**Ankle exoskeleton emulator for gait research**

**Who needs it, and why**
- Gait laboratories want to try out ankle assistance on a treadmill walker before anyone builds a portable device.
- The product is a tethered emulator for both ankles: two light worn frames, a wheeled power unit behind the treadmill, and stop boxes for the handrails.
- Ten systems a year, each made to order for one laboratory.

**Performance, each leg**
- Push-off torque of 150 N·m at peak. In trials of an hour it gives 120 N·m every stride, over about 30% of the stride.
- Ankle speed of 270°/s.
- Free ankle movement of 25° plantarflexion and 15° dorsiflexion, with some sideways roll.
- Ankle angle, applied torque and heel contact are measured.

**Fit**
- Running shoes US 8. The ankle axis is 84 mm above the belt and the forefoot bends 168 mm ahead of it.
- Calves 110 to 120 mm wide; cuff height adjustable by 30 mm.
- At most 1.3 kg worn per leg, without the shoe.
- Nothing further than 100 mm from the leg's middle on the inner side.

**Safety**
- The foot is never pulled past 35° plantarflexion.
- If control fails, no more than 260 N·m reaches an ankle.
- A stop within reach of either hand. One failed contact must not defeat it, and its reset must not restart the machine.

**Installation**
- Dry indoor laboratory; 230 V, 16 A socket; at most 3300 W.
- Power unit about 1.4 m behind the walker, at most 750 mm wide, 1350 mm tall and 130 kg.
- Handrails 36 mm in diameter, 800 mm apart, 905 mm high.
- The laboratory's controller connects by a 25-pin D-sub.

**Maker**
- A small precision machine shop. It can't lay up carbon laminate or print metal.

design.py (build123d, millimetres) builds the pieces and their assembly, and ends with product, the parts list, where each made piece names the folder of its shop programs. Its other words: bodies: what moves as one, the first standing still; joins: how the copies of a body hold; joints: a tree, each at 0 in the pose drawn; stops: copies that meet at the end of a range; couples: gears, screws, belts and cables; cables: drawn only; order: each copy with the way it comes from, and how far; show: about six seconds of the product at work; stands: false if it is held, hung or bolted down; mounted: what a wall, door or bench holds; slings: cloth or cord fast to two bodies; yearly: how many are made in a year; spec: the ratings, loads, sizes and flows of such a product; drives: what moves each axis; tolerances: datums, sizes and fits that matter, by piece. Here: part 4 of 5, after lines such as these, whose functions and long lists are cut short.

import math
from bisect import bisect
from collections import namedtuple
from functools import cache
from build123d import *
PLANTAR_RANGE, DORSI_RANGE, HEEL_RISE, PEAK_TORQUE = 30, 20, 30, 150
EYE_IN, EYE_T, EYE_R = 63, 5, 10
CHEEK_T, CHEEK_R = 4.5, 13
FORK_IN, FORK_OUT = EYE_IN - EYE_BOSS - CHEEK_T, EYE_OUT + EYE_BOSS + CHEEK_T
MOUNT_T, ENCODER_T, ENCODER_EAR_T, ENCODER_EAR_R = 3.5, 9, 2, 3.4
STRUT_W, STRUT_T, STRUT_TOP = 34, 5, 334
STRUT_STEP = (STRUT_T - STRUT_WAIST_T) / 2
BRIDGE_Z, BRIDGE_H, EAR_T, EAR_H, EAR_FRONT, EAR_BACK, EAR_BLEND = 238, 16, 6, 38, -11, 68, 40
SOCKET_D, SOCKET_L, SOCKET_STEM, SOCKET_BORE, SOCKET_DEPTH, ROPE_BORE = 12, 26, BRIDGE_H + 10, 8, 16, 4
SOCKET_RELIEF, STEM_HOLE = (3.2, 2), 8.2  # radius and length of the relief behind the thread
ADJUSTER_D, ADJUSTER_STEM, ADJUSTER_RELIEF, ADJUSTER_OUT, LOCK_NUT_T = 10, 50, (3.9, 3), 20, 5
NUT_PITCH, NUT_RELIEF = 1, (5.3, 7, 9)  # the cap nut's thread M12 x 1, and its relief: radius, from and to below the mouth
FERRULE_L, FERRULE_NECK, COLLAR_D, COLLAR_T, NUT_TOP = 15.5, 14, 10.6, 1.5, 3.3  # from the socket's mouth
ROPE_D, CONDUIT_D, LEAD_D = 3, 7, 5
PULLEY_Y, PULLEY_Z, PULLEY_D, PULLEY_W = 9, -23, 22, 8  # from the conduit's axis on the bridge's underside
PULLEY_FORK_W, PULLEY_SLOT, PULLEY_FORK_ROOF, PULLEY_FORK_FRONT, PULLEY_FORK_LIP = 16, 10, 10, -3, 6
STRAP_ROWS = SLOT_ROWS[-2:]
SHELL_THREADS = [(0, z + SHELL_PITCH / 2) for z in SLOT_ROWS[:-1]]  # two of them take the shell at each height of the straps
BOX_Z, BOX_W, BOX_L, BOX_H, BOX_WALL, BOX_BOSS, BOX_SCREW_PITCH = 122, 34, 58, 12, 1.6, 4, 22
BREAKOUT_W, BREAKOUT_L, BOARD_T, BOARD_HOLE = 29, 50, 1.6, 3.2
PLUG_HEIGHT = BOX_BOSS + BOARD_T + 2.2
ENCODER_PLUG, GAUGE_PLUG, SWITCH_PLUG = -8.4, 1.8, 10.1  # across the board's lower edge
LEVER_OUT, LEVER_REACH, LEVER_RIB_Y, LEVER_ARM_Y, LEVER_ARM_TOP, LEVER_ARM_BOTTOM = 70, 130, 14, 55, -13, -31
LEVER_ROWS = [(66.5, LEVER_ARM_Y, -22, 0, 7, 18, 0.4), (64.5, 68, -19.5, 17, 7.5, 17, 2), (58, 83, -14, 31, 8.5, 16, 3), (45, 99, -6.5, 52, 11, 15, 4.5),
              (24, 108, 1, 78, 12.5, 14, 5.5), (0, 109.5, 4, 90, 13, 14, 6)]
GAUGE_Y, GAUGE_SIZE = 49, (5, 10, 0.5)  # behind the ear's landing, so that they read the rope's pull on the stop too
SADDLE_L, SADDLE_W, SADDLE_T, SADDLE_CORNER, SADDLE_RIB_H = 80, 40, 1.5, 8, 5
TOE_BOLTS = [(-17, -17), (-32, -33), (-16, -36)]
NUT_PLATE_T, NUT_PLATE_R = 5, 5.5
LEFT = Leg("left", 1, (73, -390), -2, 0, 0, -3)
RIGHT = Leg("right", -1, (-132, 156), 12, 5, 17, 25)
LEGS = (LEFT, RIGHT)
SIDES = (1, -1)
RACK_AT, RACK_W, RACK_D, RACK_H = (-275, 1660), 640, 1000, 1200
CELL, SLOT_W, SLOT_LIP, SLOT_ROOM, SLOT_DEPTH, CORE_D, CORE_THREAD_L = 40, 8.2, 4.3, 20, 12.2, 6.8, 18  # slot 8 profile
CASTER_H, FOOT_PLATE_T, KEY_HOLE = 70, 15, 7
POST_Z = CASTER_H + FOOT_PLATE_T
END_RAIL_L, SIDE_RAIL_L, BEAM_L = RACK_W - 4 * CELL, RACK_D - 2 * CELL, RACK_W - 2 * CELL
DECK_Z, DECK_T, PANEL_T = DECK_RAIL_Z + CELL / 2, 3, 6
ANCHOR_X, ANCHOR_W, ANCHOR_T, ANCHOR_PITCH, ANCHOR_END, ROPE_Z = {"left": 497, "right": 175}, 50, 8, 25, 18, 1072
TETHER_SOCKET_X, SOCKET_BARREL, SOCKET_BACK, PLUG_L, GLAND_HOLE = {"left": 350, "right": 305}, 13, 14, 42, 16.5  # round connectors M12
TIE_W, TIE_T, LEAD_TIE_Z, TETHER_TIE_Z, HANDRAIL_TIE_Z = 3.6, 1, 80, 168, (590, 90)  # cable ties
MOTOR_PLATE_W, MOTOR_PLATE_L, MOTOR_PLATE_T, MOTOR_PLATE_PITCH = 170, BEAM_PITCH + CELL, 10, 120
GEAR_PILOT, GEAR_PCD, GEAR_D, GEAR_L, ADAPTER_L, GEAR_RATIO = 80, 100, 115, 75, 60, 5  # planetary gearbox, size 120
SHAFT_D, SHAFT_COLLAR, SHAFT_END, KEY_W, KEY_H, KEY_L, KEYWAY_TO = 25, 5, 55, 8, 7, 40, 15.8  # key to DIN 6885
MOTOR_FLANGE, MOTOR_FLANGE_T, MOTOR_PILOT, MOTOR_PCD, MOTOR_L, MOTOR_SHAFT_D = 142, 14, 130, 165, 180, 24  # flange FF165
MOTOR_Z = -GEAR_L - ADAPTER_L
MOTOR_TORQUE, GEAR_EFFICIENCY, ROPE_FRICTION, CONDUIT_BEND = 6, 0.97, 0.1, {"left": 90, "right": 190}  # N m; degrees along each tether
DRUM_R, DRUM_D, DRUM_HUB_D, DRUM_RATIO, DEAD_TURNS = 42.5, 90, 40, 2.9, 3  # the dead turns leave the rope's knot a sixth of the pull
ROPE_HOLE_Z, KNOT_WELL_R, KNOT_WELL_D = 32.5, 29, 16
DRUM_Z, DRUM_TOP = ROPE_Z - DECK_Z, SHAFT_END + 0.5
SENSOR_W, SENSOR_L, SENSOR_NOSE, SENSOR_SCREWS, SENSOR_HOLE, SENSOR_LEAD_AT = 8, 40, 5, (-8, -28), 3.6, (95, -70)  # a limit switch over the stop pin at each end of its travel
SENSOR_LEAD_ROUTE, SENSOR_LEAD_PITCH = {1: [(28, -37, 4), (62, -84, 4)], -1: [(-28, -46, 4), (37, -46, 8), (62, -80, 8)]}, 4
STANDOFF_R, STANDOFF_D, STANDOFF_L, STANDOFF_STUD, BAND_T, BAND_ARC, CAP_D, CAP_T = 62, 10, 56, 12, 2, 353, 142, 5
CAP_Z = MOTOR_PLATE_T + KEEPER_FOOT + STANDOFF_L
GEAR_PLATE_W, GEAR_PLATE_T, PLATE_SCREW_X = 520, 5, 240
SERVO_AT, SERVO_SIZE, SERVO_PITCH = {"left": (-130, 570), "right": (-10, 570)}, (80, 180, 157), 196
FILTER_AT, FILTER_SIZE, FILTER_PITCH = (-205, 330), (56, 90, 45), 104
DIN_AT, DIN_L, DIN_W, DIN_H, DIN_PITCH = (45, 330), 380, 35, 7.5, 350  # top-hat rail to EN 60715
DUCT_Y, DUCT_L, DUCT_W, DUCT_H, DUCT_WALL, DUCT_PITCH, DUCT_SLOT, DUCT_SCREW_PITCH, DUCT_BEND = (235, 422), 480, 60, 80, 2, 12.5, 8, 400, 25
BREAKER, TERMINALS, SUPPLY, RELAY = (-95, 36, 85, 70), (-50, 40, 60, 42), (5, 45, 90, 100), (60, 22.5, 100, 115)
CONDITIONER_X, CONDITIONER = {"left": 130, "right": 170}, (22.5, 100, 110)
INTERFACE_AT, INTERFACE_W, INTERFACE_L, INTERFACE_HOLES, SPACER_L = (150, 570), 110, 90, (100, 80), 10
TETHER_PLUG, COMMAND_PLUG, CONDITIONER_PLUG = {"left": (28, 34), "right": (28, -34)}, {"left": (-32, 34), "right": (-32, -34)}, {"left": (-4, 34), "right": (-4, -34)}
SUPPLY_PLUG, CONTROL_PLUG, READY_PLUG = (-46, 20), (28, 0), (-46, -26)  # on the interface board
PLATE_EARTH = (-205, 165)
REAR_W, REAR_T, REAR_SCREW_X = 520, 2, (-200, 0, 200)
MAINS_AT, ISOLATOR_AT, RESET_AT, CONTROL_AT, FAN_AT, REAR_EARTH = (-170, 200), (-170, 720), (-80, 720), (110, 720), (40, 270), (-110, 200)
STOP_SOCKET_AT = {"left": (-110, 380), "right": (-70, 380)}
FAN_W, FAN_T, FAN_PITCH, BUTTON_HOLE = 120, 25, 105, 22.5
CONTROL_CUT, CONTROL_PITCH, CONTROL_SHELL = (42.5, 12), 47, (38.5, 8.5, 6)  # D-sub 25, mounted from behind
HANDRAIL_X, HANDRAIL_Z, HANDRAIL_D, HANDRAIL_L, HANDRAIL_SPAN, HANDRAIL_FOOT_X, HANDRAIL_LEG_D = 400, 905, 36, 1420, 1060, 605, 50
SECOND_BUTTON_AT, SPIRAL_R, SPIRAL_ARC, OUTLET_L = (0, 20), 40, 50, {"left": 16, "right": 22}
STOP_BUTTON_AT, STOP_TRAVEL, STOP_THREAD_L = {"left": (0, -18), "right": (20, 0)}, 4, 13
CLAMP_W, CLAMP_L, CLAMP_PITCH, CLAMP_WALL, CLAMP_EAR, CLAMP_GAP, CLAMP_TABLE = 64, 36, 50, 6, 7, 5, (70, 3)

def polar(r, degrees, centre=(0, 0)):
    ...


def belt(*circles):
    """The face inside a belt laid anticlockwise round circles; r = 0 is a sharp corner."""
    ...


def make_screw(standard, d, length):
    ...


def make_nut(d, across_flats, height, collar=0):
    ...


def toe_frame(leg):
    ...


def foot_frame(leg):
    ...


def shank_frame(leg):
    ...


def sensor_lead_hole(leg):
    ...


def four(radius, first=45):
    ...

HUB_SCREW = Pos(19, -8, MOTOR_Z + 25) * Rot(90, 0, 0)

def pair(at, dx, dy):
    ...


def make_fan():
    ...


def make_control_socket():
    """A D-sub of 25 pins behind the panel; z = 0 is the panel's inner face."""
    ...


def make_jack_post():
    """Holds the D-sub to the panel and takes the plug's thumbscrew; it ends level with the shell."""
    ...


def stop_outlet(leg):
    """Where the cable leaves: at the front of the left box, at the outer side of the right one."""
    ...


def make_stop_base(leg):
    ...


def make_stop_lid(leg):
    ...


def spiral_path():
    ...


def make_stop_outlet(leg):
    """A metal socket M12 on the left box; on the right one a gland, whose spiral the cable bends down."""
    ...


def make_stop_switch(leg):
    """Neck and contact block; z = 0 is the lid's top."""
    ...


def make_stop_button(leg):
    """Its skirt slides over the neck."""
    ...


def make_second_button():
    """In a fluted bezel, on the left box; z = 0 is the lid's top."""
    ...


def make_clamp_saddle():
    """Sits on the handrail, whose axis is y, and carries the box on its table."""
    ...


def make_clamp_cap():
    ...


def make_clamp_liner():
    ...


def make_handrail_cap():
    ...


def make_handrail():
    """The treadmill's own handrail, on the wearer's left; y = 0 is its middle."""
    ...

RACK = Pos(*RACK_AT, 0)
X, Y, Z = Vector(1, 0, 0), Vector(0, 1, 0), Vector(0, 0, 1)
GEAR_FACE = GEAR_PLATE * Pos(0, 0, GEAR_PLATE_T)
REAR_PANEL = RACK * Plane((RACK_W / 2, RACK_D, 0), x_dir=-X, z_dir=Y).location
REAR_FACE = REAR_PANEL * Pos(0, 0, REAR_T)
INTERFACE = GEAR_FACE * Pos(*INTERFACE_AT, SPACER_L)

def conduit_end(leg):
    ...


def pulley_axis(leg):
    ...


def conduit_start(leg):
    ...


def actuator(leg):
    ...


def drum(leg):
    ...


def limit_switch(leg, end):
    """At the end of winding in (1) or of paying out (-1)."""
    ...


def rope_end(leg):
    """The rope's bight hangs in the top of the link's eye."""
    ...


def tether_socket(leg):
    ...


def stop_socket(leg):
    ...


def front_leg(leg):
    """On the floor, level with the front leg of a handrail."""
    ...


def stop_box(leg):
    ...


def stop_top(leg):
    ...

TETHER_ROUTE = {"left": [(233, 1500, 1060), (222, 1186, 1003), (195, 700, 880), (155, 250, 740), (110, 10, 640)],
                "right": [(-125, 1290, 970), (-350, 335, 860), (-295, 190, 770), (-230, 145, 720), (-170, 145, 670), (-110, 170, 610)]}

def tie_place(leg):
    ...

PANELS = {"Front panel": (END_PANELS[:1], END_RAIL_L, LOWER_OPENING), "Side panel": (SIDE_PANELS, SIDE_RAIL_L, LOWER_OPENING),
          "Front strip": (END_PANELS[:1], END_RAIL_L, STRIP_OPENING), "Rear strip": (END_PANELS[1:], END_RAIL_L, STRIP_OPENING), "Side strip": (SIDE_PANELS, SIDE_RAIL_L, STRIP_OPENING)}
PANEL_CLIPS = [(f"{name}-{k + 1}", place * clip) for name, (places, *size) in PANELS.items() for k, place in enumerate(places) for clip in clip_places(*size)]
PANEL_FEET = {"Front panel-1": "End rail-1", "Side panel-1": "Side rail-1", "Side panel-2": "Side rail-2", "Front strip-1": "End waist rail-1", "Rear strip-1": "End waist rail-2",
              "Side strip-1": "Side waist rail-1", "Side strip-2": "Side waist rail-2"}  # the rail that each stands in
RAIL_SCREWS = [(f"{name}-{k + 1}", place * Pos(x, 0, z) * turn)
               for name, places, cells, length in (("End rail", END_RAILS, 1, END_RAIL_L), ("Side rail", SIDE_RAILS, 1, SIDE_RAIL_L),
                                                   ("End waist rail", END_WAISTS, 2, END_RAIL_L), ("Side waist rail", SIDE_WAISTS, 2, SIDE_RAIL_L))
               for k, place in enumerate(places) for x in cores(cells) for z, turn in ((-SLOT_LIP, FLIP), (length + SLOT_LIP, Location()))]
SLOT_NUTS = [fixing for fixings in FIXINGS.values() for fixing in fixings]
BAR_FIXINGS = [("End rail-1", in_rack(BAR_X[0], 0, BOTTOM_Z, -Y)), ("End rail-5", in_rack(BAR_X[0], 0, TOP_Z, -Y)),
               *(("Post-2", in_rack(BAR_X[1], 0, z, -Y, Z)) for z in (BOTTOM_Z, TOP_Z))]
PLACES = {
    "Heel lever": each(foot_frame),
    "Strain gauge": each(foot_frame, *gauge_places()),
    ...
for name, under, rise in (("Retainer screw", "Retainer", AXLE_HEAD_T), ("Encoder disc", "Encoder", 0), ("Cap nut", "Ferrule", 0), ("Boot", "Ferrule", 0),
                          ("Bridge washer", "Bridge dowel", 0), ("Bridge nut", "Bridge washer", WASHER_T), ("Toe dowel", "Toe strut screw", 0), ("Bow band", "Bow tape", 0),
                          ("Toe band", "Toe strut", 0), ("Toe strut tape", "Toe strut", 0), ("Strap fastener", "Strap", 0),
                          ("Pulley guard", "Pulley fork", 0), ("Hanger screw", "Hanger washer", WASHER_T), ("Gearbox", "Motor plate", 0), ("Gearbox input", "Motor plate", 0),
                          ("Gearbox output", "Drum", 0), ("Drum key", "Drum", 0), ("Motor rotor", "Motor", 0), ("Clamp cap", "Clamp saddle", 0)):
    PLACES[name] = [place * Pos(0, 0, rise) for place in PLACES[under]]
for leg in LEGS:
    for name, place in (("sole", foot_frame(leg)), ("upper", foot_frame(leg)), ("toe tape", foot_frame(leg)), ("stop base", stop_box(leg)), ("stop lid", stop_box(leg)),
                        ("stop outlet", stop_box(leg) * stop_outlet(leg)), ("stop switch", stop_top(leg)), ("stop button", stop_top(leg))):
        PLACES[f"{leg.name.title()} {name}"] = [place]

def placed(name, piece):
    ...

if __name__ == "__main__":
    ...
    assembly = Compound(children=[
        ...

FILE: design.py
        *placed("Controller socket", make_control_socket()),  # Controller socket
        *placed("Jack post", make_jack_post()),  # Jack post
        *placed("Fan", make_fan()),  # Fan
        *placed("Fan screw", make_screw("ISO4762", 4, 35)),  # Fan screw
        *placed("Fan nut", make_nut(4, 7, 3.2)),  # Fan nut
        # stop boxes
        *placed("Handrail", make_handrail()),  # Handrail
        *placed("Handrail cap", make_handrail_cap()),  # Handrail cap
        *placed("Clamp saddle", make_clamp_saddle()),  # Clamp saddle
        *placed("Clamp cap", make_clamp_cap()),  # Clamp cap
        *placed("Clamp liner", make_clamp_liner()),  # Clamp liner
        *placed("Clamp screw", make_screw("ISO4762", 5, 40)),  # Clamp screw
        *placed("Left stop base", make_stop_base(LEFT)),  # Left stop base
        *placed("Left stop lid", make_stop_lid(LEFT)),  # Left stop lid
        *placed("Left stop outlet", make_stop_outlet(LEFT)),  # Left stop outlet
        *placed("Left stop switch", make_stop_switch(LEFT)),  # Left stop switch
        *placed("Left stop button", make_stop_button(LEFT)),  # Left stop button
        *placed("Second button", make_second_button()),  # Second button
        *placed("Right stop base", make_stop_base(RIGHT)),  # Right stop base
        *placed("Right stop lid", make_stop_lid(RIGHT)),  # Right stop lid
        *placed("Right stop outlet", make_stop_outlet(RIGHT)),  # Right stop outlet
        *placed("Right stop switch", make_stop_switch(RIGHT)),  # Right stop switch
        *placed("Right stop button", make_stop_button(RIGHT)),  # Right stop button
    ])


# ---------------------------------------------------------------- pieces

AL7075, AL6061, AL6063, AL5052 = "aluminium 7075-T6", "aluminium 6061-T6", "aluminium 6063-T6", "aluminium 5052-H32"
SS303, SS304 = "stainless steel 303", "stainless steel 304"
BRIGHT, BLACK, CARBON, STEEL, ROPE = "aluminium", "black paint", "#1b1c1b paint", "stainless steel", "#e3d9b0 fabric"
DARK, GREY, RED, YELLOW, CORD_ORANGE = "black plastic", "light grey plastic", "#d3281c plastic", "yellow plastic", "#e07a20 fabric"
MOTOR = "low-inertia AC servo motor 230 V 1.6 kW, 6 N m (18 N m peak), with encoder"
GEARBOX = "planetary gearbox 5:1, size 120"

STOP_BOX = "emergency stop box, two break contacts 24 V 3 A"
COARSE = {3: 0.5, 5: 0.8, 6: 1, 8: 1.25, 10: 1.5, 12: 1.75}


def made(folder, material, finish, **more):
    return {"folder": folder, "material": material, "finish": finish, **more}


def bought(name, finish=None, grams=None, **more):
    return {"bought": name, **({"finish": finish} if finish else {}), **({"grams": grams} if grams else {}), **more}


def tapped(d, start, end, pitch=None, male=False):
    return {"male": male, "d": d, "pitch": pitch or COARSE[d], "from": start, "to": end}


CABLE_TIE = bought("cable tie 3.6 x 200", DARK, 0.6, material="PA6")
BLACK_TAPE = bought("cloth tape 25 mm", "#101010 fabric", 1, material="fabric")
BLUE_TAPE = bought("vinyl tape 19 mm, blue", "#2a48a8 plastic", 0.5, material="fabric")
M16_NUT = bought("lock nut M16 x 1.5", DARK, 3, threads=[tapped(16, (0, 0, 0), (0, 0, 5), 1.5)])
SOCKET_THREADS = [tapped(16, (0, 0, 0), (0, 0, SOCKET_BARREL), 1.5, True), tapped(12, (0, 0, SOCKET_BARREL), (0, 0, SOCKET_BARREL - 8), 1)]
CAP_NUT_THREAD = tapped(SOCKET_D, (0, 0, SOCKET_L), (0, 0, SOCKET_L - NUT_RELIEF[1]), NUT_PITCH, True)
PLUG_THREADS = [tapped(12, (0, 0, 0), (0, 0, -7), 1, True)]
STOP_THREADS = [tapped(5, (*at, 0), (*at, STOP_THREAD_L)) for at in pair((0, 0), CLAMP_PITCH, 0)]
# Every thread of the worn frames that has no lock nut, the drum screws and the guard posts go in with medium thread locker. Only the shells' screws, which the fitter undoes, go in dry.
PIECES = {
    # worn frames
    "Heel lever": made("heel_lever", AL7075, BRIGHT),  # left bare: the gauges bond to it, and anodising would shorten its life
    "Strain gauge": bought("foil strain gauge 350 ohm, coated", "#2a48a8 plastic", 0.05),
    "Gauge tape": BLACK_TAPE,
    "Bow tape": BLUE_TAPE,
    "Bow band": BLUE_TAPE,
    "Eye bush": made("eye_bush", SS303, STEEL),
    "Toe strut": made("toe_strut", AL7075, CARBON),
    "Toe band": BLUE_TAPE,
    "Toe strut tape": bought("cloth duct tape 24 mm", "#3c3c3e plastic", 0.5, material="fabric"),
    "Toe dowel": bought("slotted spring sleeve DIN 7346 7 x 8", "blackened steel", 0.9, material="spring steel"),
    "Nut plate": made("nut_plate", SS304, STEEL, threads=[tapped(5, (*bolt, 0), (*bolt, NUT_PLATE_T)) for bolt in TOE_BOLTS]),
    "Toe strut screw": bought("ISO7380 M5x14"),  # class 10.9
    "Toe bush": made("toe_bush", "phosphor bronze", "bronze"),
    "Heel cord": bought("liquid-crystal polymer rope 3 mm, knotted", ROPE, 3, material="fabric"),
    "Heel saddle": made("heel_saddle", AL7075, BRIGHT),
    "Heel strip": made("heel_strip", "rubber", "black rubber"),
    "Heel switch": bought("pressure switch for heel contact, 24 V 0.1 A", DARK, 4),
    "Breakaway link": bought("spliced breakaway link of 2 mm cord, which parts at 1.9 kN", CORD_ORANGE, 1, material="fabric"),
    "Rope knot": bought("hitch of the drive rope", ROPE, 1, material="fabric"),  # tied in the rope itself, as is the drum's knot
    # One bought shoe each, drawn as sole and upper; the fitter cuts the plate's bed and the slits for saddle and switch by hand
    "Left sole": bought("running shoe, left, US 8", "#e4e1da rubber", 140, material="foam"),
    "Left upper": bought("running shoe, left, US 8", "#141414 fabric", 90, material="fabric"),
    "Right sole": bought("running shoe, right, US 8", "#e4e1da rubber", 140, material="foam"),
    "Right upper": bought("running shoe, right, US 8", "#141414 fabric", 90, material="fabric"),
    "Left toe tape": bought("cloth duct tape 48 mm", "#3c3c3e plastic", 4, material="fabric"),
    "Right toe tape": bought("cloth duct tape 48 mm", "#3c3c3e plastic", 4, material="fabric"),
    "Toe plate": made("toe_plate", AL7075, BLACK),
    "Tread": made("tread", "rubber", "black rubber"),
    "Toe pin": made("toe_pin", SS303, STEEL),
    "Toe clip": bought("DIN6799 5"),
    "Ankle housing": made("ankle_housing", AL7075, BRIGHT),
    "Ankle bearing outer ring": bought("flanged ball bearing F698ZZ", STEEL, 5.8),
    "Ankle bearing inner ring": bought("flanged ball bearing F698ZZ", STEEL, 2.2),
    "Encoder axle": made("encoder_axle", SS303, STEEL),
    "Ankle axle": made("ankle_axle", SS303, STEEL),
    "Retainer": made("retainer", SS303, STEEL),
    "Retainer screw": bought("ISO7380 M4x8", STEEL),
    "Encoder mount": made("encoder_mount", "PA12", DARK),
    "Encoder": bought("optical kit encoder 5 V, 1000 lines, with index", DARK, 4),
    "Encoder disc": bought("optical kit encoder 5 V, 1000 lines, with index", STEEL, 1),
    "Encoder screw": bought("ISO7380 M2.5x10"),
    "Shank strut": made("shank_strut", AL7075, CARBON, threads=[tapped(3, (*at, 0), (*at, STRUT_T)) for at in SHELL_THREADS]),
    "Shank strut screw": bought("ISO7380 M4x10"),  # class 10.9
    "Inner strut tape": bought("cloth tape 25 mm", "#101010 fabric", 6, material="fabric"),
    "Outer strut tape": bought("cloth tape 25 mm", "#101010 fabric", 3, material="fabric"),
    "Bridge": made("bridge", AL7075, BRIGHT),
    "Bridge dowel": bought("slotted spring sleeve DIN 7346 7 x 10", "blackened steel", 1.1, material="spring steel"),
    "Bridge screw": bought("ISO7380 M5x18", "zinc steel"),  # class 10.9
    "Bridge washer": bought("ISO7089 M5"),
    "Bridge nut": bought("ISO7040 M5"),
    "Conduit socket": made("conduit_socket", AL7075, BRIGHT, threads=[tapped(8, (0, 0, -SOCKET_RELIEF[1]), (0, 0, -SOCKET_STEM), male=True), CAP_NUT_THREAD]),
    "Ferrule": bought("collared end ferrule for 7 mm conduit", "nickel", 3),
    "Cap nut": bought("union nut M12 x 1", BRIGHT, 2, material=AL6061, threads=[tapped(SOCKET_D, (0, 0, NUT_TOP - 9), (0, 0, COLLAR_T), NUT_PITCH)]),
    "Boot": bought("strain relief boot for 7 mm conduit", "black rubber", 1.5, material="rubber"),
    "Pulley fork": made("pulley_fork", AL6061, BRIGHT, threads=[tapped(8, (0, 0, 0), (0, 0, -PULLEY_FORK_ROOF))]),
    "Pulley": made("pulley", AL6061, BRIGHT),
    "Pulley bush": bought("flanged plain bush 4 x 5.5 x 4, self-lubricating polymer", "#55565a plastic", 0.1, material="acetal (POM)"),
    "Pulley axle": made("pulley_axle", SS303, STEEL),
    "Pulley clip": bought("DIN6799 3.2"),
    "Pulley guard": made("pulley_guard", "PA12", DARK),
    "Sensor box": made("sensor_box", "PA12", DARK),
    "Breakout board": made("breakout_board", "FR4", "green plastic"),
    "Sensor lid": made("sensor_lid", "PA12", DARK),
    "Lid insert": bought("INSERT M3x4"),
    "Sensor box screw": bought("ISO7380 M3x12"),
    "Strap": made("strap", "fabric", "#141414 fabric"),
    "Strap fastener": bought("hook-and-loop tape 16 mm, 10 N/cm2 in shear", "#141414 fabric", 2, material="fabric"),
    "Cuff pad": made("cuff_pad", "foam", "#202020 foam"),
    "Side shell": made("side_shell", "PA12", DARK),
    "Cuff spacer": made("cuff_spacer", "acetal (POM)", DARK),
    "Shell screw": bought("ISO10642 M3x14"),
    "Cuff wrap": bought("cohesive bandage 50 mm, blue", "#2f5590 fabric", 45, material="fabric"),
    "Strut band": bought("cohesive bandage 25 mm, blue", "#2f5590 fabric", 1, material="fabric"),
    "Lead tie": CABLE_TIE,
    "Tether tie": CABLE_TIE,
    "Bundle tie": bought("hook-and-loop cable tie 24 mm", "#8c1650 fabric", 1, material="fabric"),
    # rack
    "Post": made("post", AL6063, BRIGHT),
    "Foot plate": made("foot_plate", AL6061, BRIGHT),
    "Foot plate screw": bought("ISO10642 M8x30"),
    "Caster": bought("levelling caster M12, 250 kg", DARK, 450, threads=[tapped(12, (0, 0, CASTER_H), (0, 0, POST_Z - 1), male=True)]),
    "Post cap": bought("cover cap for profile 40 x 80", DARK, 10, material="PA6"),
    "Post cap screw": bought("ISO7380 M8x12", STEEL),
    "End rail": made("end_rail", AL6063, BRIGHT),
    "Side rail": made("side_rail", AL6063, BRIGHT),
    "End waist rail": made("end_waist_rail", AL6063, BRIGHT),
    "Side waist rail": made("side_waist_rail", AL6063, BRIGHT),
    "Rail screw": bought("ISO7380 M8x20"),
    "Cross beam": made("cross_beam", AL6063, BRIGHT),
    "Corner bracket": bought("corner bracket 40 x 40, slot 8", BRIGHT, 50),
    "Slot nut": bought("slot 8 roll-in nut M8 with spring ball", "zinc steel", 11, threads=[tapped(8, (0, 0, 1 - SLOT_LIP), (0, 0, -SLOT_LIP - 6.4))]),
    "Anchor screw": bought("ISO7380 M8x18", STEEL),
    "Bracket screw": bought("ISO7380 M8x16"),
    "Motor plate screw": bought("ISO7380 M8x20"),
    "Deck washer": bought("large washer ISO 7093 M8", STEEL, 6),
    "Deck screw": bought("ISO7380 M8x16"),
    "Mounting plate screw": bought("ISO7380 M8x16"),
    "Rear panel screw": bought("ISO7380 M8x12"),
    "Front panel": made("front_panel", "ABS", DARK),
    "Side panel": made("side_panel", "ABS", DARK),
    "Front strip": made("front_strip", "ABS", DARK),
    "Rear strip": made("rear_strip", "ABS", DARK),
    "Side strip": made("side_strip", "ABS", DARK),
    "Deck": made("deck", "ABS", DARK),
    "Floor": made("floor", "ABS", DARK),
    "Panel clip": bought("panel clip for slot 8, panels of 6 mm", "black rubber", 1, material="rubber EPDM"),
    "Tether socket": bought("panel socket M12, A-coded, 12 pins, 30 V 1.5 A, with lead", "nickel", 25, threads=SOCKET_THREADS),
    "Stop socket": bought("panel socket M12, A-coded, 8 pins, 30 V 2 A, with lead", "nickel", 25, threads=SOCKET_THREADS),
    "Socket nut": M16_NUT,
    "Tether plug": bought("cable plug M12, A-coded, 12 pins, 30 V 1.5 A", DARK, 15, threads=PLUG_THREADS),
    "Stop plug": bought("cable plug M12, A-coded, 8 pins, 30 V 2 A", DARK, 15, threads=PLUG_THREADS),
    "Anchor plate": made("anchor_plate", SS304, STEEL, threads=[tapped(ADJUSTER_D, (*at, 0), (*at, ANCHOR_T)) for at in pair((0, ROPE_Z), ANCHOR_PITCH, 0)]),
    "Rope adjuster": made("rope_adjuster", AL7075, BRIGHT, threads=[tapped(ADJUSTER_D, (0, 0, -ADJUSTER_RELIEF[1]), (0, 0, -ADJUSTER_STEM), male=True), CAP_NUT_THREAD]),
    "Adjuster nut": bought("ISO4035 M10"),
    "Tether bar": made("tether_bar", AL6063, BRIGHT),
    "Bar cap": bought("push-in cover cap for profile 20 x 20", GREY, 1, material="TPE"),
    "Bar slot nut": bought("slot 8 roll-in nut M6 with spring ball", "zinc steel", 12, threads=[tapped(6, (0, 0, 1 - SLOT_LIP), (0, 0, -SLOT_LIP - 6.4))]),
    "Bar screw": bought("ISO4762 M6x30"),
    "Tether gusset": bought("corner bracket 28 x 28, slot 6", BRIGHT, 10),
    "Gusset nut": bought("slot 6 nut M5", "zinc steel", 2, threads=[tapped(5, (0, 0, -1.8), (0, 0, -5))]),
    "Gusset screw": bought("ISO7380 M5x8"),
    "Hanger washer": bought("ISO7089 M5"),
    "Hanger screw": bought("ISO7380 M5x6", STEEL),
    # actuators
    "Motor plate": made("motor_plate", AL6061, BRIGHT, threads=[tapped(5, (*at, 0), (*at, MOTOR_PLATE_T)) for at in four(STANDOFF_R, 0)]),
    "Gearbox": bought(GEARBOX, "#3a3d40 paint", 4300, threads=[*(tapped(10, (*at, 0), (*at, -18)) for at in four(GEAR_PCD / 2)), *(tapped(10, (*at, MOTOR_Z), (*at, MOTOR_Z + 20)) for at in four(MOTOR_PCD / 2))]),
    "Gearbox input": bought(GEARBOX, STEEL, 500, threads=[tapped(6, (HUB_SCREW * Pos(0, 0, -9)).position, (HUB_SCREW * Pos(0, 0, -24)).position)]),
    "Gearbox output": bought(GEARBOX, STEEL, 1200, threads=[tapped(10, (0, 0, SHAFT_END), (0, 0, SHAFT_END - 22))]),
    "Gearbox screw": bought("ISO10642 M10x25"),
    "Motor": bought(MOTOR, "black paint", 6400),
    "Motor rotor": bought(MOTOR, STEEL, 1800),
    "Motor screw": bought("ISO4762 M10x30"),
    "Hub screw": bought("ISO4762 M6x20"),
    "Drum": made("drum", AL6061, BRIGHT),
    "Drum key": bought("parallel key DIN 6885 A 8 x 7 x 40", STEEL, 17),
    "Drum washer": made("drum_washer", SS303, STEEL),
    "Drum screw": bought("ISO7380 M10x20"),
    "Drum knot": bought("stopper knot of the drive rope", ROPE, 1, material="fabric"),
    "Stop pin": made("stop_pin", "steel C45", "blackened steel"),
    "Rope keeper": made("rope_keeper", "PA12", "white plastic"),
    "Limit switch": bought("inductive limit switch 8 x 8 x 40, 24 V 0.1 A, break contact, range 2 mm", "nickel", 12, threads=[tapped(3, (0, y, 0), (0, y, -SENSOR_W)) for y in SENSOR_SCREWS]),
    "Limit switch screw": bought("ISO7380 M3x12"),
    "Guard post": made("guard_post", AL6061, BRIGHT, threads=[tapped(5, (0, 0, -1.5), (0, 0, -STANDOFF_STUD), male=True)]),
    "Guard band": made("guard_band", "acrylic", "clear"),
    "Guard cap": made("guard_cap", "acrylic", DARK),
    "Guard screw": bought("ISO7380 M5x12"),
    # switchgear
    "Mounting plate": made("mounting_plate", AL5052, "aluminium"),
    "Servo drive": bought("AC servo drive 230 V 6 A (18 A peak), velocity mode, current limit input, two limit switch inputs, safe torque off", "#50555a paint", 1500),
    "Mains filter": bought("mains filter 250 V 16 A", "zinc steel", 450),
    "Gear screw": bought("ISO7380 M4x8"),
    "Top hat rail": bought("top-hat rail 35 x 7.5", "zinc steel", 130),
    "Top hat screw": bought("ISO7380 M4x6"),
    "Wiring duct": bought("slotted wiring duct 60 x 80", GREY, 250, material="PVC"),
    "Duct screw": bought("ISO7380 M4x6"),
    "Breaker": bought("two-pole circuit breaker 230 V C16", GREY, 220),
    "Terminal block": bought("terminal block L, N, PE, 230 V 32 A", GREY, 90),
    "Power supply": bought("rail power supply 230 V to 24 V 60 W", "#3566a8 plastic", 330),
    "Safety relay": bought("two-channel safety relay 24 V, three make contacts, manual reset", YELLOW, 190),
    "Bridge conditioner": bought("strain gauge conditioner 24 V, 1 kHz, 10 V out", "#3f8a55 plastic", 130),
    "Board spacer": bought("hexagon spacer M3 x 10, male and female", "brass", 2, threads=[tapped(3, (0, 0, 0), (0, 0, -GEAR_PLATE_T), male=True), tapped(3, (0, 0, SPACER_L), (0, 0, SPACER_L - 7))]),
    "Interface board": made("interface_board", "FR4", "green plastic"),
    "Board screw": bought("ISO7380 M3x6"),
    "Earth lug": bought("crimp ring lug M4", "tin", 1),
    "Plate earth screw": bought("ISO7380 M4x6"),
    "Earth screw": bought("ISO7380 M4x8"),
    "Earth nut": bought("ISO4032 M4"),
    "Frame earth lug": bought("toothed ring lug M8", "tin", 2),  # its teeth bite through to the profile's metal
    "Frame earth screw": bought("ISO7380 M8x12"),
    "Mains plug": bought("mains plug CEE 7/7, 250 V 16 A", DARK, 60),
    "Rear panel": made("rear_panel", AL5052, "black paint"),
    "Mains gland": bought("GLAND M16"),
    "Gland nut": M16_NUT,
    "Isolator": bought("two-pole isolator switch 230 V 20 A", RED, 90, threads=[tapped(22, (0, 0, 0), (0, 0, -14), 1, True)]),
    "Reset button": bought("push button 22 mm, 24 V 1 A", "blue plastic", 25, threads=[tapped(22, (0, 0, 0), (0, 0, -14), 1, True)]),
    "Switch nut": bought("ring nut M22 x 1", DARK, 3, threads=[tapped(22, (0, 0, 0), (0, 0, 5), 1)]),
    "Controller socket": bought("D-sub socket, 25 pins, with cable", "zinc steel", 15, threads=[tapped(3, (*at, 0), (*at, -5)) for at in pair((0, 0), CONTROL_PITCH, 0)]),
    "Jack post": bought("D-sub jack post M3", "nickel", 1, threads=[tapped(3, (0, 0, 0), (0, 0, -REAR_T - 5), male=True)]),
    "Fan": bought("axial fan 120 x 25, 24 V 4 W", DARK, 160),
    "Fan screw": bought("ISO4762 M4x35"),
    "Fan nut": bought("ISO4032 M4"),
    # stop boxes
    "Handrail": bought("handrail of the treadmill", "#a4a49e paint", 5000, prop=True),
    "Handrail cap": bought("handrail of the treadmill", DARK, 8, prop=True),
    "Clamp saddle": made("clamp_saddle", "PA12", DARK),
    "Clamp cap": made("clamp_cap", "PA12", DARK),
    "Clamp liner": made("clamp_liner", "rubber EPDM", "black rubber"),
    "Clamp screw": bought("ISO4762 M5x40"),
    "Left stop base": bought(STOP_BOX, DARK, 60, threads=STOP_THREADS),
    "Left stop lid": bought(STOP_BOX, "white plastic", 55),
    "Left stop outlet": bought(STOP_BOX, "nickel", 15, threads=[tapped(12, (0, 0, OUTLET_L["left"]), (0, 0, OUTLET_L["left"] - 8), 1)]),
    "Left stop switch": bought(STOP_BOX, "chrome", 35),
    "Left stop button": bought(STOP_BOX, RED, 12),
    "Second button": bought(STOP_BOX, "chrome", 25),
    "Right stop base": bought(STOP_BOX, "#58595a plastic", 90, threads=STOP_THREADS),
    "Right stop lid": bought(STOP_BOX, GREY, 30),
    "Right stop outlet": bought(STOP_BOX, "#8d9296 plastic", 8),
    "Right stop switch": bought(STOP_BOX, YELLOW, 35),
    "Right stop button": bought(STOP_BOX, RED, 12),
}


# ---------------------------------------------------------------- bodies, joins and joints

ONE_OF_A_KIND = ("sole", "upper", "toe tape", "stop base", "stop lid", "stop outlet", "stop switch", "stop button")
CONDUIT_END = ("Conduit socket", "Ferrule", "Cap nut", "Boot")


def copies(*names):
    return [f"{name}-{k + 1}" for name in names for k in range(len(PLACES[name]))]


def own(leg, *names):
    """The copies of these pieces that belong to one leg."""
    found = []
    for name in names:
        if name in ONE_OF_A_KIND:
            found += copies(f"{leg.name.title()} {name}")
        else:
            count = 1 if name in CONDUIT_END else len(PLACES[name]) // 2
            found += copies(name)[LEGS.index(leg) * count:][:count]
    return found


def one(leg, name):
    return own(leg, name)[0]


def place_of(copy):
    name, _, number = copy.rpartition("-")
    return PLACES[name][int(number) - 1]


def spot(place, *point):
    return (place * Pos(*point or (0, 0, 0))).position


def heading(place, way=Z):
    return spot(place, *way) - place.position


def bodies(leg):
    return {
        f"{leg.name} foot": own(leg, "Heel lever", "Strain gauge", "Gauge tape", "Bow tape", "Bow band", "Eye bush", "Toe strut", "Toe band", "Toe strut tape", "Toe dowel", "Nut plate",
                                "Toe strut screw", "Toe bush", "Heel cord", "Heel saddle", "Heel strip", "Heel switch", "Breakaway link", "Rope knot", "sole", "upper",
                                "Ankle bearing inner ring", "Encoder axle", "Ankle axle", "Retainer", "Retainer screw", "Encoder disc"),
        f"{leg.name} shank": own(leg, "Ankle housing", "Ankle bearing outer ring", "Encoder mount", "Encoder", "Encoder screw", "Shank strut", "Shank strut screw",
                                 "Inner strut tape", "Outer strut tape", "Bridge", "Bridge dowel", "Bridge screw", "Bridge washer", "Bridge nut", *CONDUIT_END,
                                 "Pulley fork", "Pulley axle", "Pulley clip", "Pulley guard", "Sensor box", "Breakout board", "Sensor lid", "Lid insert", "Sensor box screw",
                                 "Strap", "Strap fastener", "Cuff pad", "Side shell", "Cuff spacer", "Shell screw", "Cuff wrap", "Strut band", "Lead tie", "Tether tie", "Bundle tie"),
        f"{leg.name} pulley": own(leg, "Pulley", "Pulley bush"),
        f"{leg.name} drum": own(leg, "Gearbox output", "Drum key", "Drum", "Drum washer", "Drum screw", "Drum knot", "Stop pin"),
        f"{leg.name} rotor": own(leg, "Motor rotor", "Gearbox input", "Hub screw"),
        f"{leg.name} stop": own(leg, "stop button"),
    }


def joins(leg):
    def join(many, to, how):
        holders = own(leg, to)
        return [[copy, holders[k % len(holders)], how] for k, copy in enumerate(own(leg, many))]
    outer_strut, inner_strut = own(leg, "Shank strut")[::leg.side]
    return [
        *join("Strain gauge", "Heel lever", "glue"), *join("Toe bush", "Toe strut", "press"), *join("Tread", "Toe plate", "glue"), *join("sole", "Toe plate", "glue"),
        *join("Heel switch", "sole", "glue"), *join("Heel cord", "Heel lever", "tie"), *join("toe tape", "Toe plate", "glue"),
        *join("Heel saddle", "sole", "glue"), *join("Heel cord", "Heel saddle", "glue"), *join("Heel strip", "sole", "glue"),  # bedded together in flexible adhesive
        *join("Eye bush", "Heel lever", "press"), *join("Toe dowel", "Heel lever", "press"), *join("Bridge dowel", "Bridge", "press"), *join("Stop pin", "Drum", "press"),
        *join("Gauge tape", "Heel lever", "glue"), *join("Bow tape", "Heel lever", "glue"), *join("Bow band", "Heel lever", "glue"),
        *join("Toe band", "Toe strut", "tie"), *join("Toe strut tape", "Toe strut", "glue"), *join("Breakaway link", "Heel lever", "tie"), *join("Rope knot", "Breakaway link", "tie"),
        *join("Ankle bearing outer ring", "Ankle housing", "press"), *join("Encoder disc", "Encoder axle", "glue"), *join("Pulley bush", "Pulley", "press"),
        *join("Lid insert", "Sensor lid", "press"),  # melted in with a hot iron
        *join("Strap", "Shank strut", "tie"), *join("Strap fastener", "Strap", "sew"),  # each strap is looped through both struts and closed on itself
        *join("Strap", "Cuff pad", "glue")[:len(STRAP_ROWS)],  # the front straps only: the rear ones open to let the leg in
        *join("Cuff wrap", "Strap", "tie"), *join("Strut band", "Shank strut", "tie"),
        [one(leg, "Outer strut tape"), outer_strut, "glue"], [one(leg, "Inner strut tape"), inner_strut, "glue"],
        *join("Lead tie", "Outer strut tape", "tie"), [one(leg, "Tether tie"), outer_strut, "tie"],
        *join("Gearbox input", "Motor rotor", "clamp"), *join("Guard band", "Guard cap", "glue"),
        *([liner, half, "glue"] for liner, half in zip(own(leg, "Clamp liner"), own(leg, "Clamp saddle", "Clamp cap"))),
    ]


def rack_joins():
    return [
        *([device, "Top hat rail-1", "snap"] for device in DIN_DEVICES), *([boot, ferrule, "press"] for boot, ferrule in zip(copies("Boot"), copies("Ferrule"))),
        *([clip, panel, "clamp"] for clip, (panel, _) in zip(copies("Panel clip"), PANEL_CLIPS)),
        *([clip, PANEL_FEET[panel], "clamp"] for clip, (panel, place) in zip(copies("Panel clip"), PANEL_CLIPS) if heading(place).Z < -0.5),
        *([cap, f"Tether bar-{k // 2 + 1}", "press"] for k, cap in enumerate(copies("Bar cap"))),
        *(["Floor-1", rail, "rests"] for rail in copies("End rail")[:2] + copies("Side rail")[:2]),
    ]


def joints(leg):
    side, across, bent = leg.name, heading(toe_frame(leg), X), leg.lean - leg.heel
    return [
        {"name": f"{side} toe", "type": "hinge", "on": "rack", "moves": f"{side} foot", "at": spot(toe_frame(leg)), "axis": across,
         "range": [-leg.heel, HEEL_RISE - leg.heel], "flexes": one(leg, "sole"), "holds_by": "load"},
        {"name": f"{side} ankle", "type": "hinge", "on": f"{side} foot", "moves": f"{side} shank", "at": spot(shank_frame(leg)), "axis": -across,
         "range": [bent - DORSI_RANGE, bent + PLANTAR_RANGE]},
        {"name": f"{side} pulley", "type": "hinge", "on": f"{side} shank", "moves": f"{side} pulley", "at": spot(pulley_axis(leg)), "axis": across},
        {"name": f"{side} drum", "type": "hinge", "on": "rack", "moves": f"{side} drum", "at": spot(actuator(leg), 0, 0, DRUM_Z), "axis": leg.side * Z},
        {"name": f"{side} rotor", "type": "hinge", "on": "rack", "moves": f"{side} rotor", "at": spot(actuator(leg), 0, 0, MOTOR_Z), "axis": leg.side * Z},
        {"name": f"{side} stop", "type": "slide", "on": "rack", "moves": f"{side} stop", "at": spot(stop_top(leg)), "axis": -Z, "range": [0, STOP_TRAVEL],
         "holds_by": own(leg, "stop button", "stop switch")},
    ]


def stops(leg):
    """Both housings' ears land on the lever, so that the rope can't pull the ankle past its range, whatever its length."""
    return [{"joint": f"{leg.name} ankle", "at": leg.lean - leg.heel + PLANTAR_RANGE, "between": [housing, one(leg, "Heel lever")]} for housing in own(leg, "Ankle housing")]


def drive(leg):
    through = GEAR_RATIO * GEAR_EFFICIENCY * DRUM_RATIO * math.exp(-ROPE_FRICTION * math.radians(CONDUIT_BEND[leg.name]))
    return {"joint": f"{leg.name} ankle", "by": own(leg, "Motor", "Motor rotor"), "rated": round(MOTOR_TORQUE * through), "peak": PEAK_TORQUE, "speed": 303, "brake": False}


def couples(leg):
    side = leg.name
    return [{"follows": f"{side} drum", "drive": f"{side} ankle", "ratio": DRUM_RATIO, "cable": True},
            {"follows": f"{side} rotor", "drive": f"{side} drum", "ratio": GEAR_RATIO, "between": own(leg, "Gearbox input", "Gearbox output"), "unit": True}]


# ---------------------------------------------------------------- cables
# Supply rails
#   230 V, 16 A: mains plug and cord, gland, isolator, breaker, filter, terminal block; from there both servo drives (6 A each, 18 A peak at the motor) and the 24 V supply
#   24 V, 2.5 A: rail supply; safety relay, both drives' logic and limit switches, both bridge conditioners, fan, interface board
#   5 V, 0.5 A: converter on the interface board; both breakout boards and ankle encoders
#   Earth: mains cord, the rear panel's stud, terminal block; from there mounting plate, rack frame, and each motor through its drive and power cable
# Loads and signals
#   Motor: its servo drive, by a power cable of 4 x 1.5 mm2 and a feedback cable; no brake
#   Limit switches: the two limit inputs of their drive, which stops winding in or paying out 9 degrees of the drum before the stop pin meets
#     The one for paying out is also the drum's home: there the rope is slack at every angle of the ankle
#   Ankle encoder (A, B and an index at neutral), heel switch, gauge bridge: breakout board, ten-core tether, plug at the rack's front, interface board; the bridge goes on to its conditioner
#   Stop boxes: plugs on the rear panel, both channels of the safety relay, which opens the torque-off inputs of both drives until the reset button is pressed
#     Pins 1 and 2 are the first channel, 3 and 4 the second; 5 and 6 put the left box's second button in parallel with the reset button, by a cable of 6 x 0.25 mm2
#   Safety relay's third contact: interface board, which tells the controller and latches both drives off; after a reset the controller must enable them anew
#   Controller: in a cabinet of its own, at the D-sub on the rear panel; its speed commands and current limits reach the drives through the interface board


def cable(d, finish, *stops):
    """stops: (body, point), or (body, point, direction) where it doesn't simply lead on from one neighbour to the next."""
    points = [Vector(stop[1]) for stop in stops]
    legs = [(b - a).normalized() for a, b in zip(points, points[1:])]
    ways = [(a + b).normalized() for a, b in zip(legs[:1] + legs, legs + legs[-1:])]
    return {"d": d, "finish": finish, "through": [[stop[0], point, stop[2] if len(stop) > 2 else way] for stop, point, way in zip(stops, points, ways)]}


def route(place, *points):
    return [spot(place, *point) for point in points]


def on_drum(leg):
    """The rope's way from its knot in the drum, round the dead turns, and out through the keeper's window."""
    s, body, pitch = leg.side, f"{leg.name} drum", (ROPE_HOLE_Z - DRUM_Z) / (DEAD_TURNS + 0.25)
    turns = [(body, spot(drum(leg), *polar(DRUM_R, -s * a), ROPE_HOLE_Z - pitch * a / 360), heading(drum(leg), Vector(*polar(1, -s * (a + 90)))))
             for a in (20, *range(45, 360 * DEAD_TURNS + 1, 45))]
    return [(body, spot(drum(leg), KNOT_WELL_R + KNOT_WELL_D / 2, 0, ROPE_HOLE_Z), heading(drum(leg), X)), *turns, ("rack", spot(actuator(leg), s * DRUM_R, 0, DRUM_Z), -Y)]


def leg_cables(leg):
    s, shank, foot = leg.side, f"{leg.name} shank", f"{leg.name} foot"

    def on_shank(*points):
        return [(shank, spot(shank_frame(leg), s * x, y, z)) for x, y, z in points]

    def on_foot(*points):
        return [(foot, spot(foot_frame(leg), s * x, y, z)) for x, y, z in points]

    down, seat, board = -heading(shank_frame(leg)), SOCKET_L + 1 - FERRULE_L, FORK_OUT - STRUT_STEP + PLUG_HEIGHT
    plugs, hang, arm = BOX_Z - BREAKOUT_L / 2, TETHER_ROUTE[leg.name], (EYE_IN + LEVER_OUT) / 2
    conduit = [("rack", spot(conduit_start(leg), 0, 0, seat), -Y), ("rack", spot(conduit_start(leg), 0, 0, 55), -Y), *(("rack", point) for point in hang),
               (shank, spot(tie_place(leg), 0, 0, 15), down), (shank, spot(conduit_end(leg), 0, 0, seat), down)]
    beside, gauge, past_tape, over, under = -CONDUIT_D * Z, GAUGE_Y + 2, LEVER_ARM_Y + 2, LEVER_ARM_TOP + 1.4, LEVER_ARM_BOTTOM - 1
    lever = [(x * way, y, z + height / 2 + 1) for way, rows in ((-1, LEVER_ROWS), (1, LEVER_ROWS[-2::-1])) for x, y, z, _, _, height, _ in rows]
    return [
        cable(CONDUIT_D, "#2a2a2a rubber", *conduit),
        # One rope runs from the drum to the breakaway link on the lever. There the conduit's friction doesn't count: on either leg, winding in or paying out, the link parts
        # at 236 N m (200 at the stop), which the frame bears without yielding. It works at 51% of that load at the 120 N m of walking, and at 64 to 75% at peak torque.
        # There is no series spring: the rope's stretch and the frame's flex are the drive's compliance.
        cable(ROPE_D, ROPE, *on_drum(leg), ("rack", spot(conduit_start(leg), 0, 0, -ADJUSTER_STEM), -Y), *conduit,
              (shank, spot(conduit_end(leg), 0, 0, PULLEY_Z - BRIDGE_H), down), (foot, spot(rope_end(leg), 0, 0, 4 * ROPE_D), -heading(rope_end(leg)))),
        # encoder, gauges and heel switch to the breakout board; the leads that cross the ankle hang in a loop that gives its whole range
        cable(3, "white plastic", *on_shank((FORK_OUT + MOUNT_T + 4.2, 0, -CHEEK_R - 3.5), (82, -3, -27), (87, -13, -32), (91, -23, -24), (90, -22, 10), (82, -10, 50),
                                            (board, s * ENCODER_PLUG, LEAD_TIE_Z - 4), (board, s * ENCODER_PLUG, plugs))),
        cable(2, "#3f8a70 plastic", *on_foot((arm, gauge, over), (arm + 0.5, past_tape, over), (74, 65, -2), (82, 62, 22)),
              *on_shank((84, 40, 44), (board, 10, 58), (board, s * GAUGE_PLUG, LEAD_TIE_Z - 4), (board, s * GAUGE_PLUG, plugs))),
        cable(1.2, "white plastic", *on_foot((-arm, gauge, over), *lever, (arm, gauge, over))),
        *(cable(1.2, "white plastic", *on_foot(*((way * x, y, z) for x, y, z in ((arm, gauge, under), (arm + 1, past_tape, under), (71.5, past_tape + 3, -26), (71.5, past_tape + 3, -17),
                                                                                 (arm + 1, past_tape, over - 0.3), (arm, gauge, over))))) for way in SIDES),
        *(cable(1.3, colour, *on_foot((5 * way, 50, -65.5), (4 * way, 64, -65.5), (20, 72 - way, -58), (62, 54 - way, -44), (80, 56 - way, -18), (88, 66 - way, 20)),
                *on_shank((88, 46, 48 - way), (board + 3, s * SWITCH_PLUG + 9 - way, 58), (board, s * SWITCH_PLUG - way, LEAD_TIE_Z - 4), (board, s * SWITCH_PLUG - way, plugs)))
          for colour, way in ((DARK, 0.65), (RED, -0.65))),
        # the tether, from the breakout board along the conduit to its plug at the rack
        cable(LEAD_D, "black rubber", *on_shank((board + 0.5, 0, BOX_Z + BREAKOUT_L / 2), (board + 0.5, 0, TETHER_TIE_Z), (board + 0.5, 0, TETHER_TIE_Z + 10), (84, 16, 204), (82, 52, 246), (30, 100, 276)),
              (shank, spot(tie_place(leg), 0, 6.2, -14), -down), (shank, spot(tie_place(leg), 0, 6.2, 15), -down),
              *(("rack", Vector(point) + beside) for point in reversed(hang) if point[1] < 400), ("rack", (spot(tether_socket(leg)).X - 20, 1100, 790 if leg is RIGHT else 900)),
              *(("rack", spot(tether_socket(leg), 0, 0, SOCKET_BARREL + PLUG_L + z), Y) for z in (30, 0))),
    ]


def laid(d, finish, points, bend):
    """A cable in the rack: straight runs from corner to corner, with round bends."""
    stops = [("rack", points[0], (points[1] - points[0]).normalized())]
    for a, b, c in zip(points, points[1:], points[2:]):
        into, out = (b - a).normalized(), (c - b).normalized()
        cut = min((b - a).length * (0.9 if a is points[0] else 0.48), (c - b).length * (0.9 if c is points[-1] else 0.48), bend)
        if into.get_angle(out) > 1:
            middle = b + (out - into).normalized() * cut * math.tan(math.radians(into.get_angle(out)) / 4)
            stops += [("rack", b - into * cut, into), ("rack", middle, (into + out).normalized()), ("rack", b + out * cut, out)]
    return cable(d, finish, *stops, ("rack", points[-1], (points[-1] - points[-2]).normalized()))


def lead_out(d, end):
    """An end is its terminal and the way that it faces."""
    return [end[0], end[0] + end[1] * max(5 * d, 20)]

def wire(d, finish, start, end, *via):
    return laid(d, finish, [*lead_out(d, start), *via, *lead_out(d, end)[::-1]], 12 * d)


def terminal(place, point, way):
    return spot(place, *point), heading(place, Vector(way).normalized())


BY_HANDRAIL_LEG = -(HANDRAIL_LEG_D + LEAD_D) / 2
STOP_CABLE = [(525, -45, 860), (HANDRAIL_FOOT_X, BY_HANDRAIL_LEG, 680), (HANDRAIL_FOOT_X, BY_HANDRAIL_LEG, 3), (675, BY_HANDRAIL_LEG, 3), (675, 1400, 3), (260, 2060, 3)]


def handrail_ties(leg):
    loop = belt((0, 0, HANDRAIL_LEG_D / 2 + 1), (0, BY_HANDRAIL_LEG, LEAD_D / 2 + 1)).outer_wire()
    return [cable(2, "#141414 fabric", *(("rack", spot(front_leg(leg) * Pos(leg.side * HANDRAIL_FOOT_X, 0, z), *loop @ (k / 24))) for k in range(25))) for z in HANDRAIL_TIE_Z]


def rack_cables():
    """A line and its return run as one cable; the plugs and wire ends at the devices are left out"""
    lower, upper = DUCT_Y

    def tail(x, y, z, duct):
        """From a device's terminal through the nearest slot to the middle of a duct."""
        return route(GEAR_FACE, *((DUCT_PITCH * round(x / DUCT_PITCH), at, z) for at in (y, duct)))

    def din(device, way, z, dx=0):
        """On the top (way 1) or the underside (-1) of a device on the rail."""
        return tail(device[0] + dx, DIN_AT[1] + way * device[2] / 2, z, upper if way > 0 else lower)

    def servo_under(leg, z, dx):
        x, y = SERVO_AT[leg.name]
        return tail(x + dx, y - SERVO_SIZE[1] / 2, z, upper)

    def servo_top(leg, z, dx):
        x, y = SERVO_AT[leg.name]
        return terminal(GEAR_FACE, (x + dx, y + SERVO_SIZE[1] / 2, z), Y)

    def ducted(d, finish, start, end):
        return laid(d, finish, [*start, *end[::-1]], DUCT_BEND)

    def leaving(d, finish, start, end, *via):
        """Out of a duct to something else; via is on the mounting plate."""
        return laid(d, finish, [*start, *route(GEAR_FACE, *via), *lead_out(d, end)[::-1]], DUCT_BEND)

    def plug(at):
        return terminal(INTERFACE, (*at, 9), Z)

    def rear(at, depth):
        return terminal(REAR_FACE, (*at, -depth), -Z)

    def lug(place, dy=0, length=13):
        return terminal(place, (length, dy, 2.5), (3, 0, 1))

    def switch_lead(leg, end, z, dx):
        """Out of the guard and, beside the other switch's lead, through the deck to the drive."""
        (hole_x, hole_y), way, off = sensor_lead_hole(leg), SENSOR_LEAD_ROUTE[end], end * SENSOR_LEAD_PITCH / 2
        guarded = [spot(limit_switch(leg, end), 0, SENSOR_NOSE - SENSOR_L, -SENSOR_W / 2), *route(actuator(leg), *((leg.side * x, y, CAP_Z - depth) for x, y, depth in way))]
        down = route(RACK, *((hole_x, hole_y - off, height) for height in (DECK_Z + 48 + off, 715)))
        return laid(3, DARK, [*guarded, *down, *lead_out(3, servo_top(leg, z, dx + off))[::-1]], DUCT_BEND)

    mains, control, signal, earth = "black rubber", "#27408b plastic", "grey plastic", "#9ab520 plastic"
    (plate_lug, rear_lug), mouth = PLACES["Earth lug"], -DUCT_L / 2 - 50
    filter_top, filter_under = (tail(FILTER_AT[0], FILTER_AT[1] + way * FILTER_SIZE[1] / 2, 20, duct) for way, duct in ((1, upper), (-1, lower)))
    # The rear panel's leads leave by the ducts' ends, and hang in loops that let the panel be stood beside the rack
    found = [
        wire(9, mains, terminal(PLACES["Mains plug"][0], (0, 0, 0), -Z), rear((ISOLATOR_AT[0], ISOLATOR_AT[1] - 4.5), 55),
             *route(REAR_FACE, (MAINS_AT[0], 4.5, 220), (*MAINS_AT, 120), (*MAINS_AT, -110))),
        leaving(7, mains, din(BREAKER, 1, 35), rear((ISOLATOR_AT[0], ISOLATOR_AT[1] + 4.5), 55), (mouth, upper, 35), (mouth - 20, 480, 300), (mouth - 20, 725, 200)),
        ducted(7, mains, din(BREAKER, -1, 30), filter_under),
        ducted(7, mains, filter_top, din(TERMINALS, 1, 14, -12)),
        ducted(5, mains, din(TERMINALS, -1, 18, 12), din(SUPPLY, -1, 20, 8)),
        # the cord's earth core, parted from it inside the gland, goes first to the rear panel's stud
        wire(3, earth, rear(MAINS_AT, 8 + REAR_T), lug(rear_lug, 1), *route(REAR_FACE, (-120, 225, -50), (-60, 215, -45))),
        leaving(3, earth, din(TERMINALS, -1, 13), lug(rear_lug, -1), (mouth, lower - 10, 13), (mouth - 20, 190, 400), (-420, 190, 260)),
        leaving(3, earth, din(TERMINALS, -1, 18, -12), lug(plate_lug), (-11 * DUCT_PITCH, lower, 18), (-11 * DUCT_PITCH, PLATE_EARTH[1], 20)),
        leaving(3, earth, din(TERMINALS, -1, 26), lug(PLACES["Frame earth lug"][0], 0, 15), (mouth, lower - 16, 38), (-400, 165, 170)),
        ducted(3, control, din(SUPPLY, 1, 60, 8), din(RELAY, 1, 70)),
        leaving(3, control, din(SUPPLY, 1, 42, 8), plug(SUPPLY_PLUG), (7 * DUCT_PITCH, upper, 42), (7 * DUCT_PITCH, 540, 55)),
        leaving(3, "yellow plastic", din(RELAY, 1, 20), plug(READY_PLUG), (8 * DUCT_PITCH, upper, 20), (8 * DUCT_PITCH, 490, 42)),
        *(leaving(2, colour, din(SUPPLY, -1, 60 + off, 8), terminal(PLACES["Fan"][0], (-FAN_W / 2, off - 40, 8), -X), (mouth, lower, 60 + off), (mouth - 30, 170, 380 + off), (-420, 225, 215 + off))
          for colour, off in ((RED, 2), (DARK, -2))),
        *(leaving(2, control, din(RELAY, -1, 70 + off), rear((RESET_AT[0] + off, RESET_AT[1]), 40), (mouth, lower, 70 + off), (mouth - 20, 400, 380 + off), (-360, 660, 200 + off)) for off in (2, -2)),
        wire(8, signal, plug(CONTROL_PLUG), rear(CONTROL_AT, 12 + REAR_T), *route(GEAR_FACE, (110, 600, 210), (-200, 520, 450))),
    ]
    for k, leg in enumerate(LEGS):
        motor, conditioner = PLACES["Motor"][k], (CONDITIONER_X[leg.name], *CONDITIONER)
        outlet, spiral, (across, high) = stop_box(leg) * stop_outlet(leg), spiral_path(), STOP_SOCKET_AT[leg.name]
        found += [
            ducted(7, mains, din(TERMINALS, 1, 24, 12 * k), servo_under(leg, 70, -24)),
            ducted(3, control, din(SUPPLY, 1, 30 + 15 * k, -18), servo_under(leg, 70, 0)),
            ducted(4, "yellow plastic", din(RELAY, 1, 34 + 16 * k), servo_under(leg, 62, 26)),
            wire(9, "#e07a20 rubber", servo_top(leg, 60 + 20 * k, -32 + 12 * k), terminal(motor, (68, 22, -150), -Z)),
            wire(7, "#2f8a3c rubber", servo_top(leg, 80 + 40 * k, 12), terminal(motor, (68, -22, -150), -Z)),
            wire(4, signal, servo_top(leg, 140, 25), plug(COMMAND_PLUG[leg.name]), *route(GEAR_FACE, (60, 700, 120))),
            *(switch_lead(leg, end, 100 + 45 * k, 32 - 55 * k) for end in SIDES),
            leaving(4, signal, din(conditioner, 1, 55)[:1], plug(CONDITIONER_PLUG[leg.name]), (DUCT_PITCH * round(conditioner[0] / DUCT_PITCH), 490, 55)),
            ducted(3, control, din(SUPPLY, -1, 34 + 12 * k, -6), din(conditioner, -1, 40)),
            wire(LEAD_D, "black rubber", terminal(tether_socket(leg), (0, 0, -SOCKET_BACK), -Z), plug(TETHER_PLUG[leg.name]),
                 *route(INTERFACE, (130, 250, 120 + 10 * leg.side), (TETHER_PLUG[leg.name][0], TETHER_PLUG[leg.name][1] + 30, 85))),
            # from the stop box down the handrail's leg, along the floor under the rack, and up to its plug; from the socket on to the relay
            wire(LEAD_D, mains if leg is LEFT else signal,
                 terminal(outlet, (0, 0, OUTLET_L[leg.name] + PLUG_L), Z) if leg is LEFT else terminal(outlet, spiral @ 1, spiral % 1), terminal(stop_socket(leg), (0, 0, SOCKET_BARREL + PLUG_L), Z),
                 *route(front_leg(leg), *((leg.side * x, y, z) for x, y, z in STOP_CABLE)), *route(REAR_PANEL, (across, 3, 120 - RACK_D), (across, 3, 120))),
            leaving(LEAD_D, signal, din(RELAY, -1, 44 + 8 * k), terminal(stop_socket(leg), (0, 0, -SOCKET_BACK), -Z), (mouth, lower + 14, 44 + 8 * k), (mouth - 20, 260, 380 + 20 * k), (-360, high, 380 + 20 * k)),
        ]
    return found


# ---------------------------------------------------------------- order of assembly


def put(names, travel, way=Z):
    """One step for each copy, which comes from the side that its own z (or another of its axes) points to."""
    return [{"put": [copy], "from": heading(place_of(copy), way), "travel": travel} for copy in names]


def come(names, way, travel):
    return [{"put": names, "from": way, "travel": travel}]


def first(*names):
    return [{"put": list(names)}]


def group(name, steps, way, travel):
    return [{"group": name, "steps": steps}, *come([f"@{name}"], way, travel)]


def in_place(names, how):
    return [{"put": [copy], "in_place": how} for copy in names]


def pressed_in(outer_rings, inner_rings):
    return [step for rings in zip(outer_rings, inner_rings) for step in come(list(rings), heading(place_of(rings[0])), 10)]


def leg_order(leg):
    def mine(*names):
        return own(leg, *names)

    def half(name, k):
        """The copies on one side of the leg."""
        count = len(mine(name)) // 2
        return mine(name)[k * count:][:count]

    across, up, back = heading(shank_frame(leg), X), heading(shank_frame(leg)), heading(shank_frame(leg), Y)
    out, steps = leg.side * across, first(one(leg, "Heel lever")) + put(mine("Eye bush"), 15) + put(mine("Strain gauge"), 10) + in_place(mine("Gauge tape", "Bow tape", "Bow band"), "wound")
    for k, (side, toe_strut, bush, plate) in enumerate(zip(SIDES, mine("Toe strut"), mine("Toe bush"), mine("Nut plate"))):
        steps += group(f"{toe_strut} with bush", first(toe_strut) + put([bush], 10), -side * across, 20) + put(half("Toe dowel", k), 15) + come([plate], -side * across, 20)
    steps += put(mine("Toe strut screw"), 20) + put(mine("Toe plate", "Tread"), 30, -Z) + put(mine("Toe pin"), 20) + put(mine("Toe clip"), 15, -X) + in_place(mine("Toe band", "Toe strut tape"), "wound")
    for k, housing in enumerate(mine("Ankle housing")):
        bearings = pressed_in(mine("Ankle bearing outer ring")[k::2], mine("Ankle bearing inner ring")[k::2])
        steps += group(f"{housing} with bearings", first(housing) + bearings, up, 30)
    steps += put(mine("Encoder axle", "Ankle axle"), 25) + put(mine("Retainer", "Retainer screw"), 12)
    steps += put(mine("Encoder mount"), 15) + come(mine("Encoder", "Encoder disc"), out, 15) + put(mine("Encoder screw"), 15)
    steps += group(f"{leg.name} shoe", first(*mine("sole", "upper")) + put(mine("Heel switch"), 45, Y) + put(mine("Heel saddle"), SADDLE_L + 5, X), Z, 160)
    steps += in_place(mine("Heel cord"), "tied") + put(mine("Heel strip"), 15, -Z) + in_place(mine("toe tape"), "wound")
    outer_strut, inner_strut = [first(*half("Shank strut", k)) + put(half("Cuff spacer", k), 10) + put(half("Side shell", k), 15, -X) + put(half("Shell screw", k), 20) for k in (0, 1)][::leg.side]
    lid = first(one(leg, "Sensor lid")) + put(mine("Lid insert"), 8)
    steps += group(f"{leg.name} outer strut", outer_strut + put(mine("Sensor box", "Breakout board"), 20) + group(f"{leg.name} lid", lid, out, 15) + put(mine("Sensor box screw"), 15), out, 25)
    steps += group(f"{leg.name} inner strut", inner_strut, -out, 25) + put(mine("Shank strut screw"), 15) + in_place(mine("Inner strut tape", "Outer strut tape"), "wound")
    steps += come(mine("Bridge"), back, 60) + put(mine("Bridge dowel", "Bridge screw", "Bridge washer", "Bridge nut"), 20)
    pulley = first(one(leg, "Pulley")) + put(mine("Pulley bush"), 10)
    fork = (first(one(leg, "Pulley fork")) + group(f"{leg.name} pulley", pulley, -up, 25) + come(mine("Pulley guard"), -back, 25) + put(mine("Pulley axle"), 30) + put(mine("Pulley clip"), 10, -X))
    steps += group(f"{leg.name} fork", fork, -up, 20) + put(mine(*CONDUIT_END), 35)
    steps += in_place(mine("Strap", "Strap fastener"), "threaded") + put(mine("Cuff pad"), 90)
    steps += in_place(mine("Cuff wrap", "Strut band", "Lead tie", "Tether tie", "Bundle tie"), "wound") + in_place(mine("Breakaway link"), "threaded") + in_place(mine("Rope knot"), "tied")
    return group(f"{leg.name} leg", steps, Z, 100)


def nuts_in(rail, travel):
    """Slot nuts are set to their marks from the profile's end, the farthest first; a later one is rolled in through the slot."""
    nuts = [copy for name, fixings in (("Slot nut", SLOT_NUTS), ("Bar slot nut", BAR_FIXINGS)) for copy, (holder, _) in zip(copies(name), fixings) if holder == rail]
    along = heading(place_of(rail))
    return [step for nut in sorted(nuts, key=lambda copy: spot(place_of(copy)).dot(along)) for step in come([nut], along, travel)]


def slide_in(*rails):
    """A rail takes its nuts and end screws and slides down the posts' slots until the key, put through the posts, finds its screws."""
    steps = []
    for name in rails:
        screws = [copy for copy, (holder, _) in zip(copies("Rail screw"), RAIL_SCREWS) if holder == name]
        steps += group(f"{name} with screws", first(name) + nuts_in(name, SIDE_RAIL_L) + put(screws, 25), Z, RACK_H + CELL - spot(place_of(name)).Z)
    return steps


def lower(names, travel):
    return [step for copy in names for step in come([copy], Z, travel)]


def hang_panels(*names):
    """A panel takes its clips, the front strip also the tethers' sockets, and slides down the posts' slots."""
    steps = []
    for panel in copies(*names):
        clips = [copy for copy, (holder, _) in zip(copies("Panel clip"), PANEL_CLIPS) if holder == panel]
        sockets = put(copies("Tether socket"), 30, -Z) + put(copies("Socket nut")[:2], 20) if panel == "Front strip-1" else []
        steps += group(f"{panel} with clips", first(panel) + put(clips, 15) + sockets, Z, RACK_H - PANELS[panel.rpartition("-")[0]][2][0] + CELL)
    return steps


def cross_beam(k):
    """It takes its nuts and brackets on the bench, and is then screwed to the side rails."""
    beam, screws = copies("Cross beam")[k], copies("Bracket screw")[4 * k:][:4]
    bench = first(beam) + nuts_in(beam, BEAM_L) + put(copies("Corner bracket")[2 * k:][:2] + screws[::2], 50)
    return group(f"{beam} with brackets", bench, Z, 200) + [{"put": [screw], "path": [50 * heading(place_of(screw)), 200 * Z]} for screw in screws[1::2]]
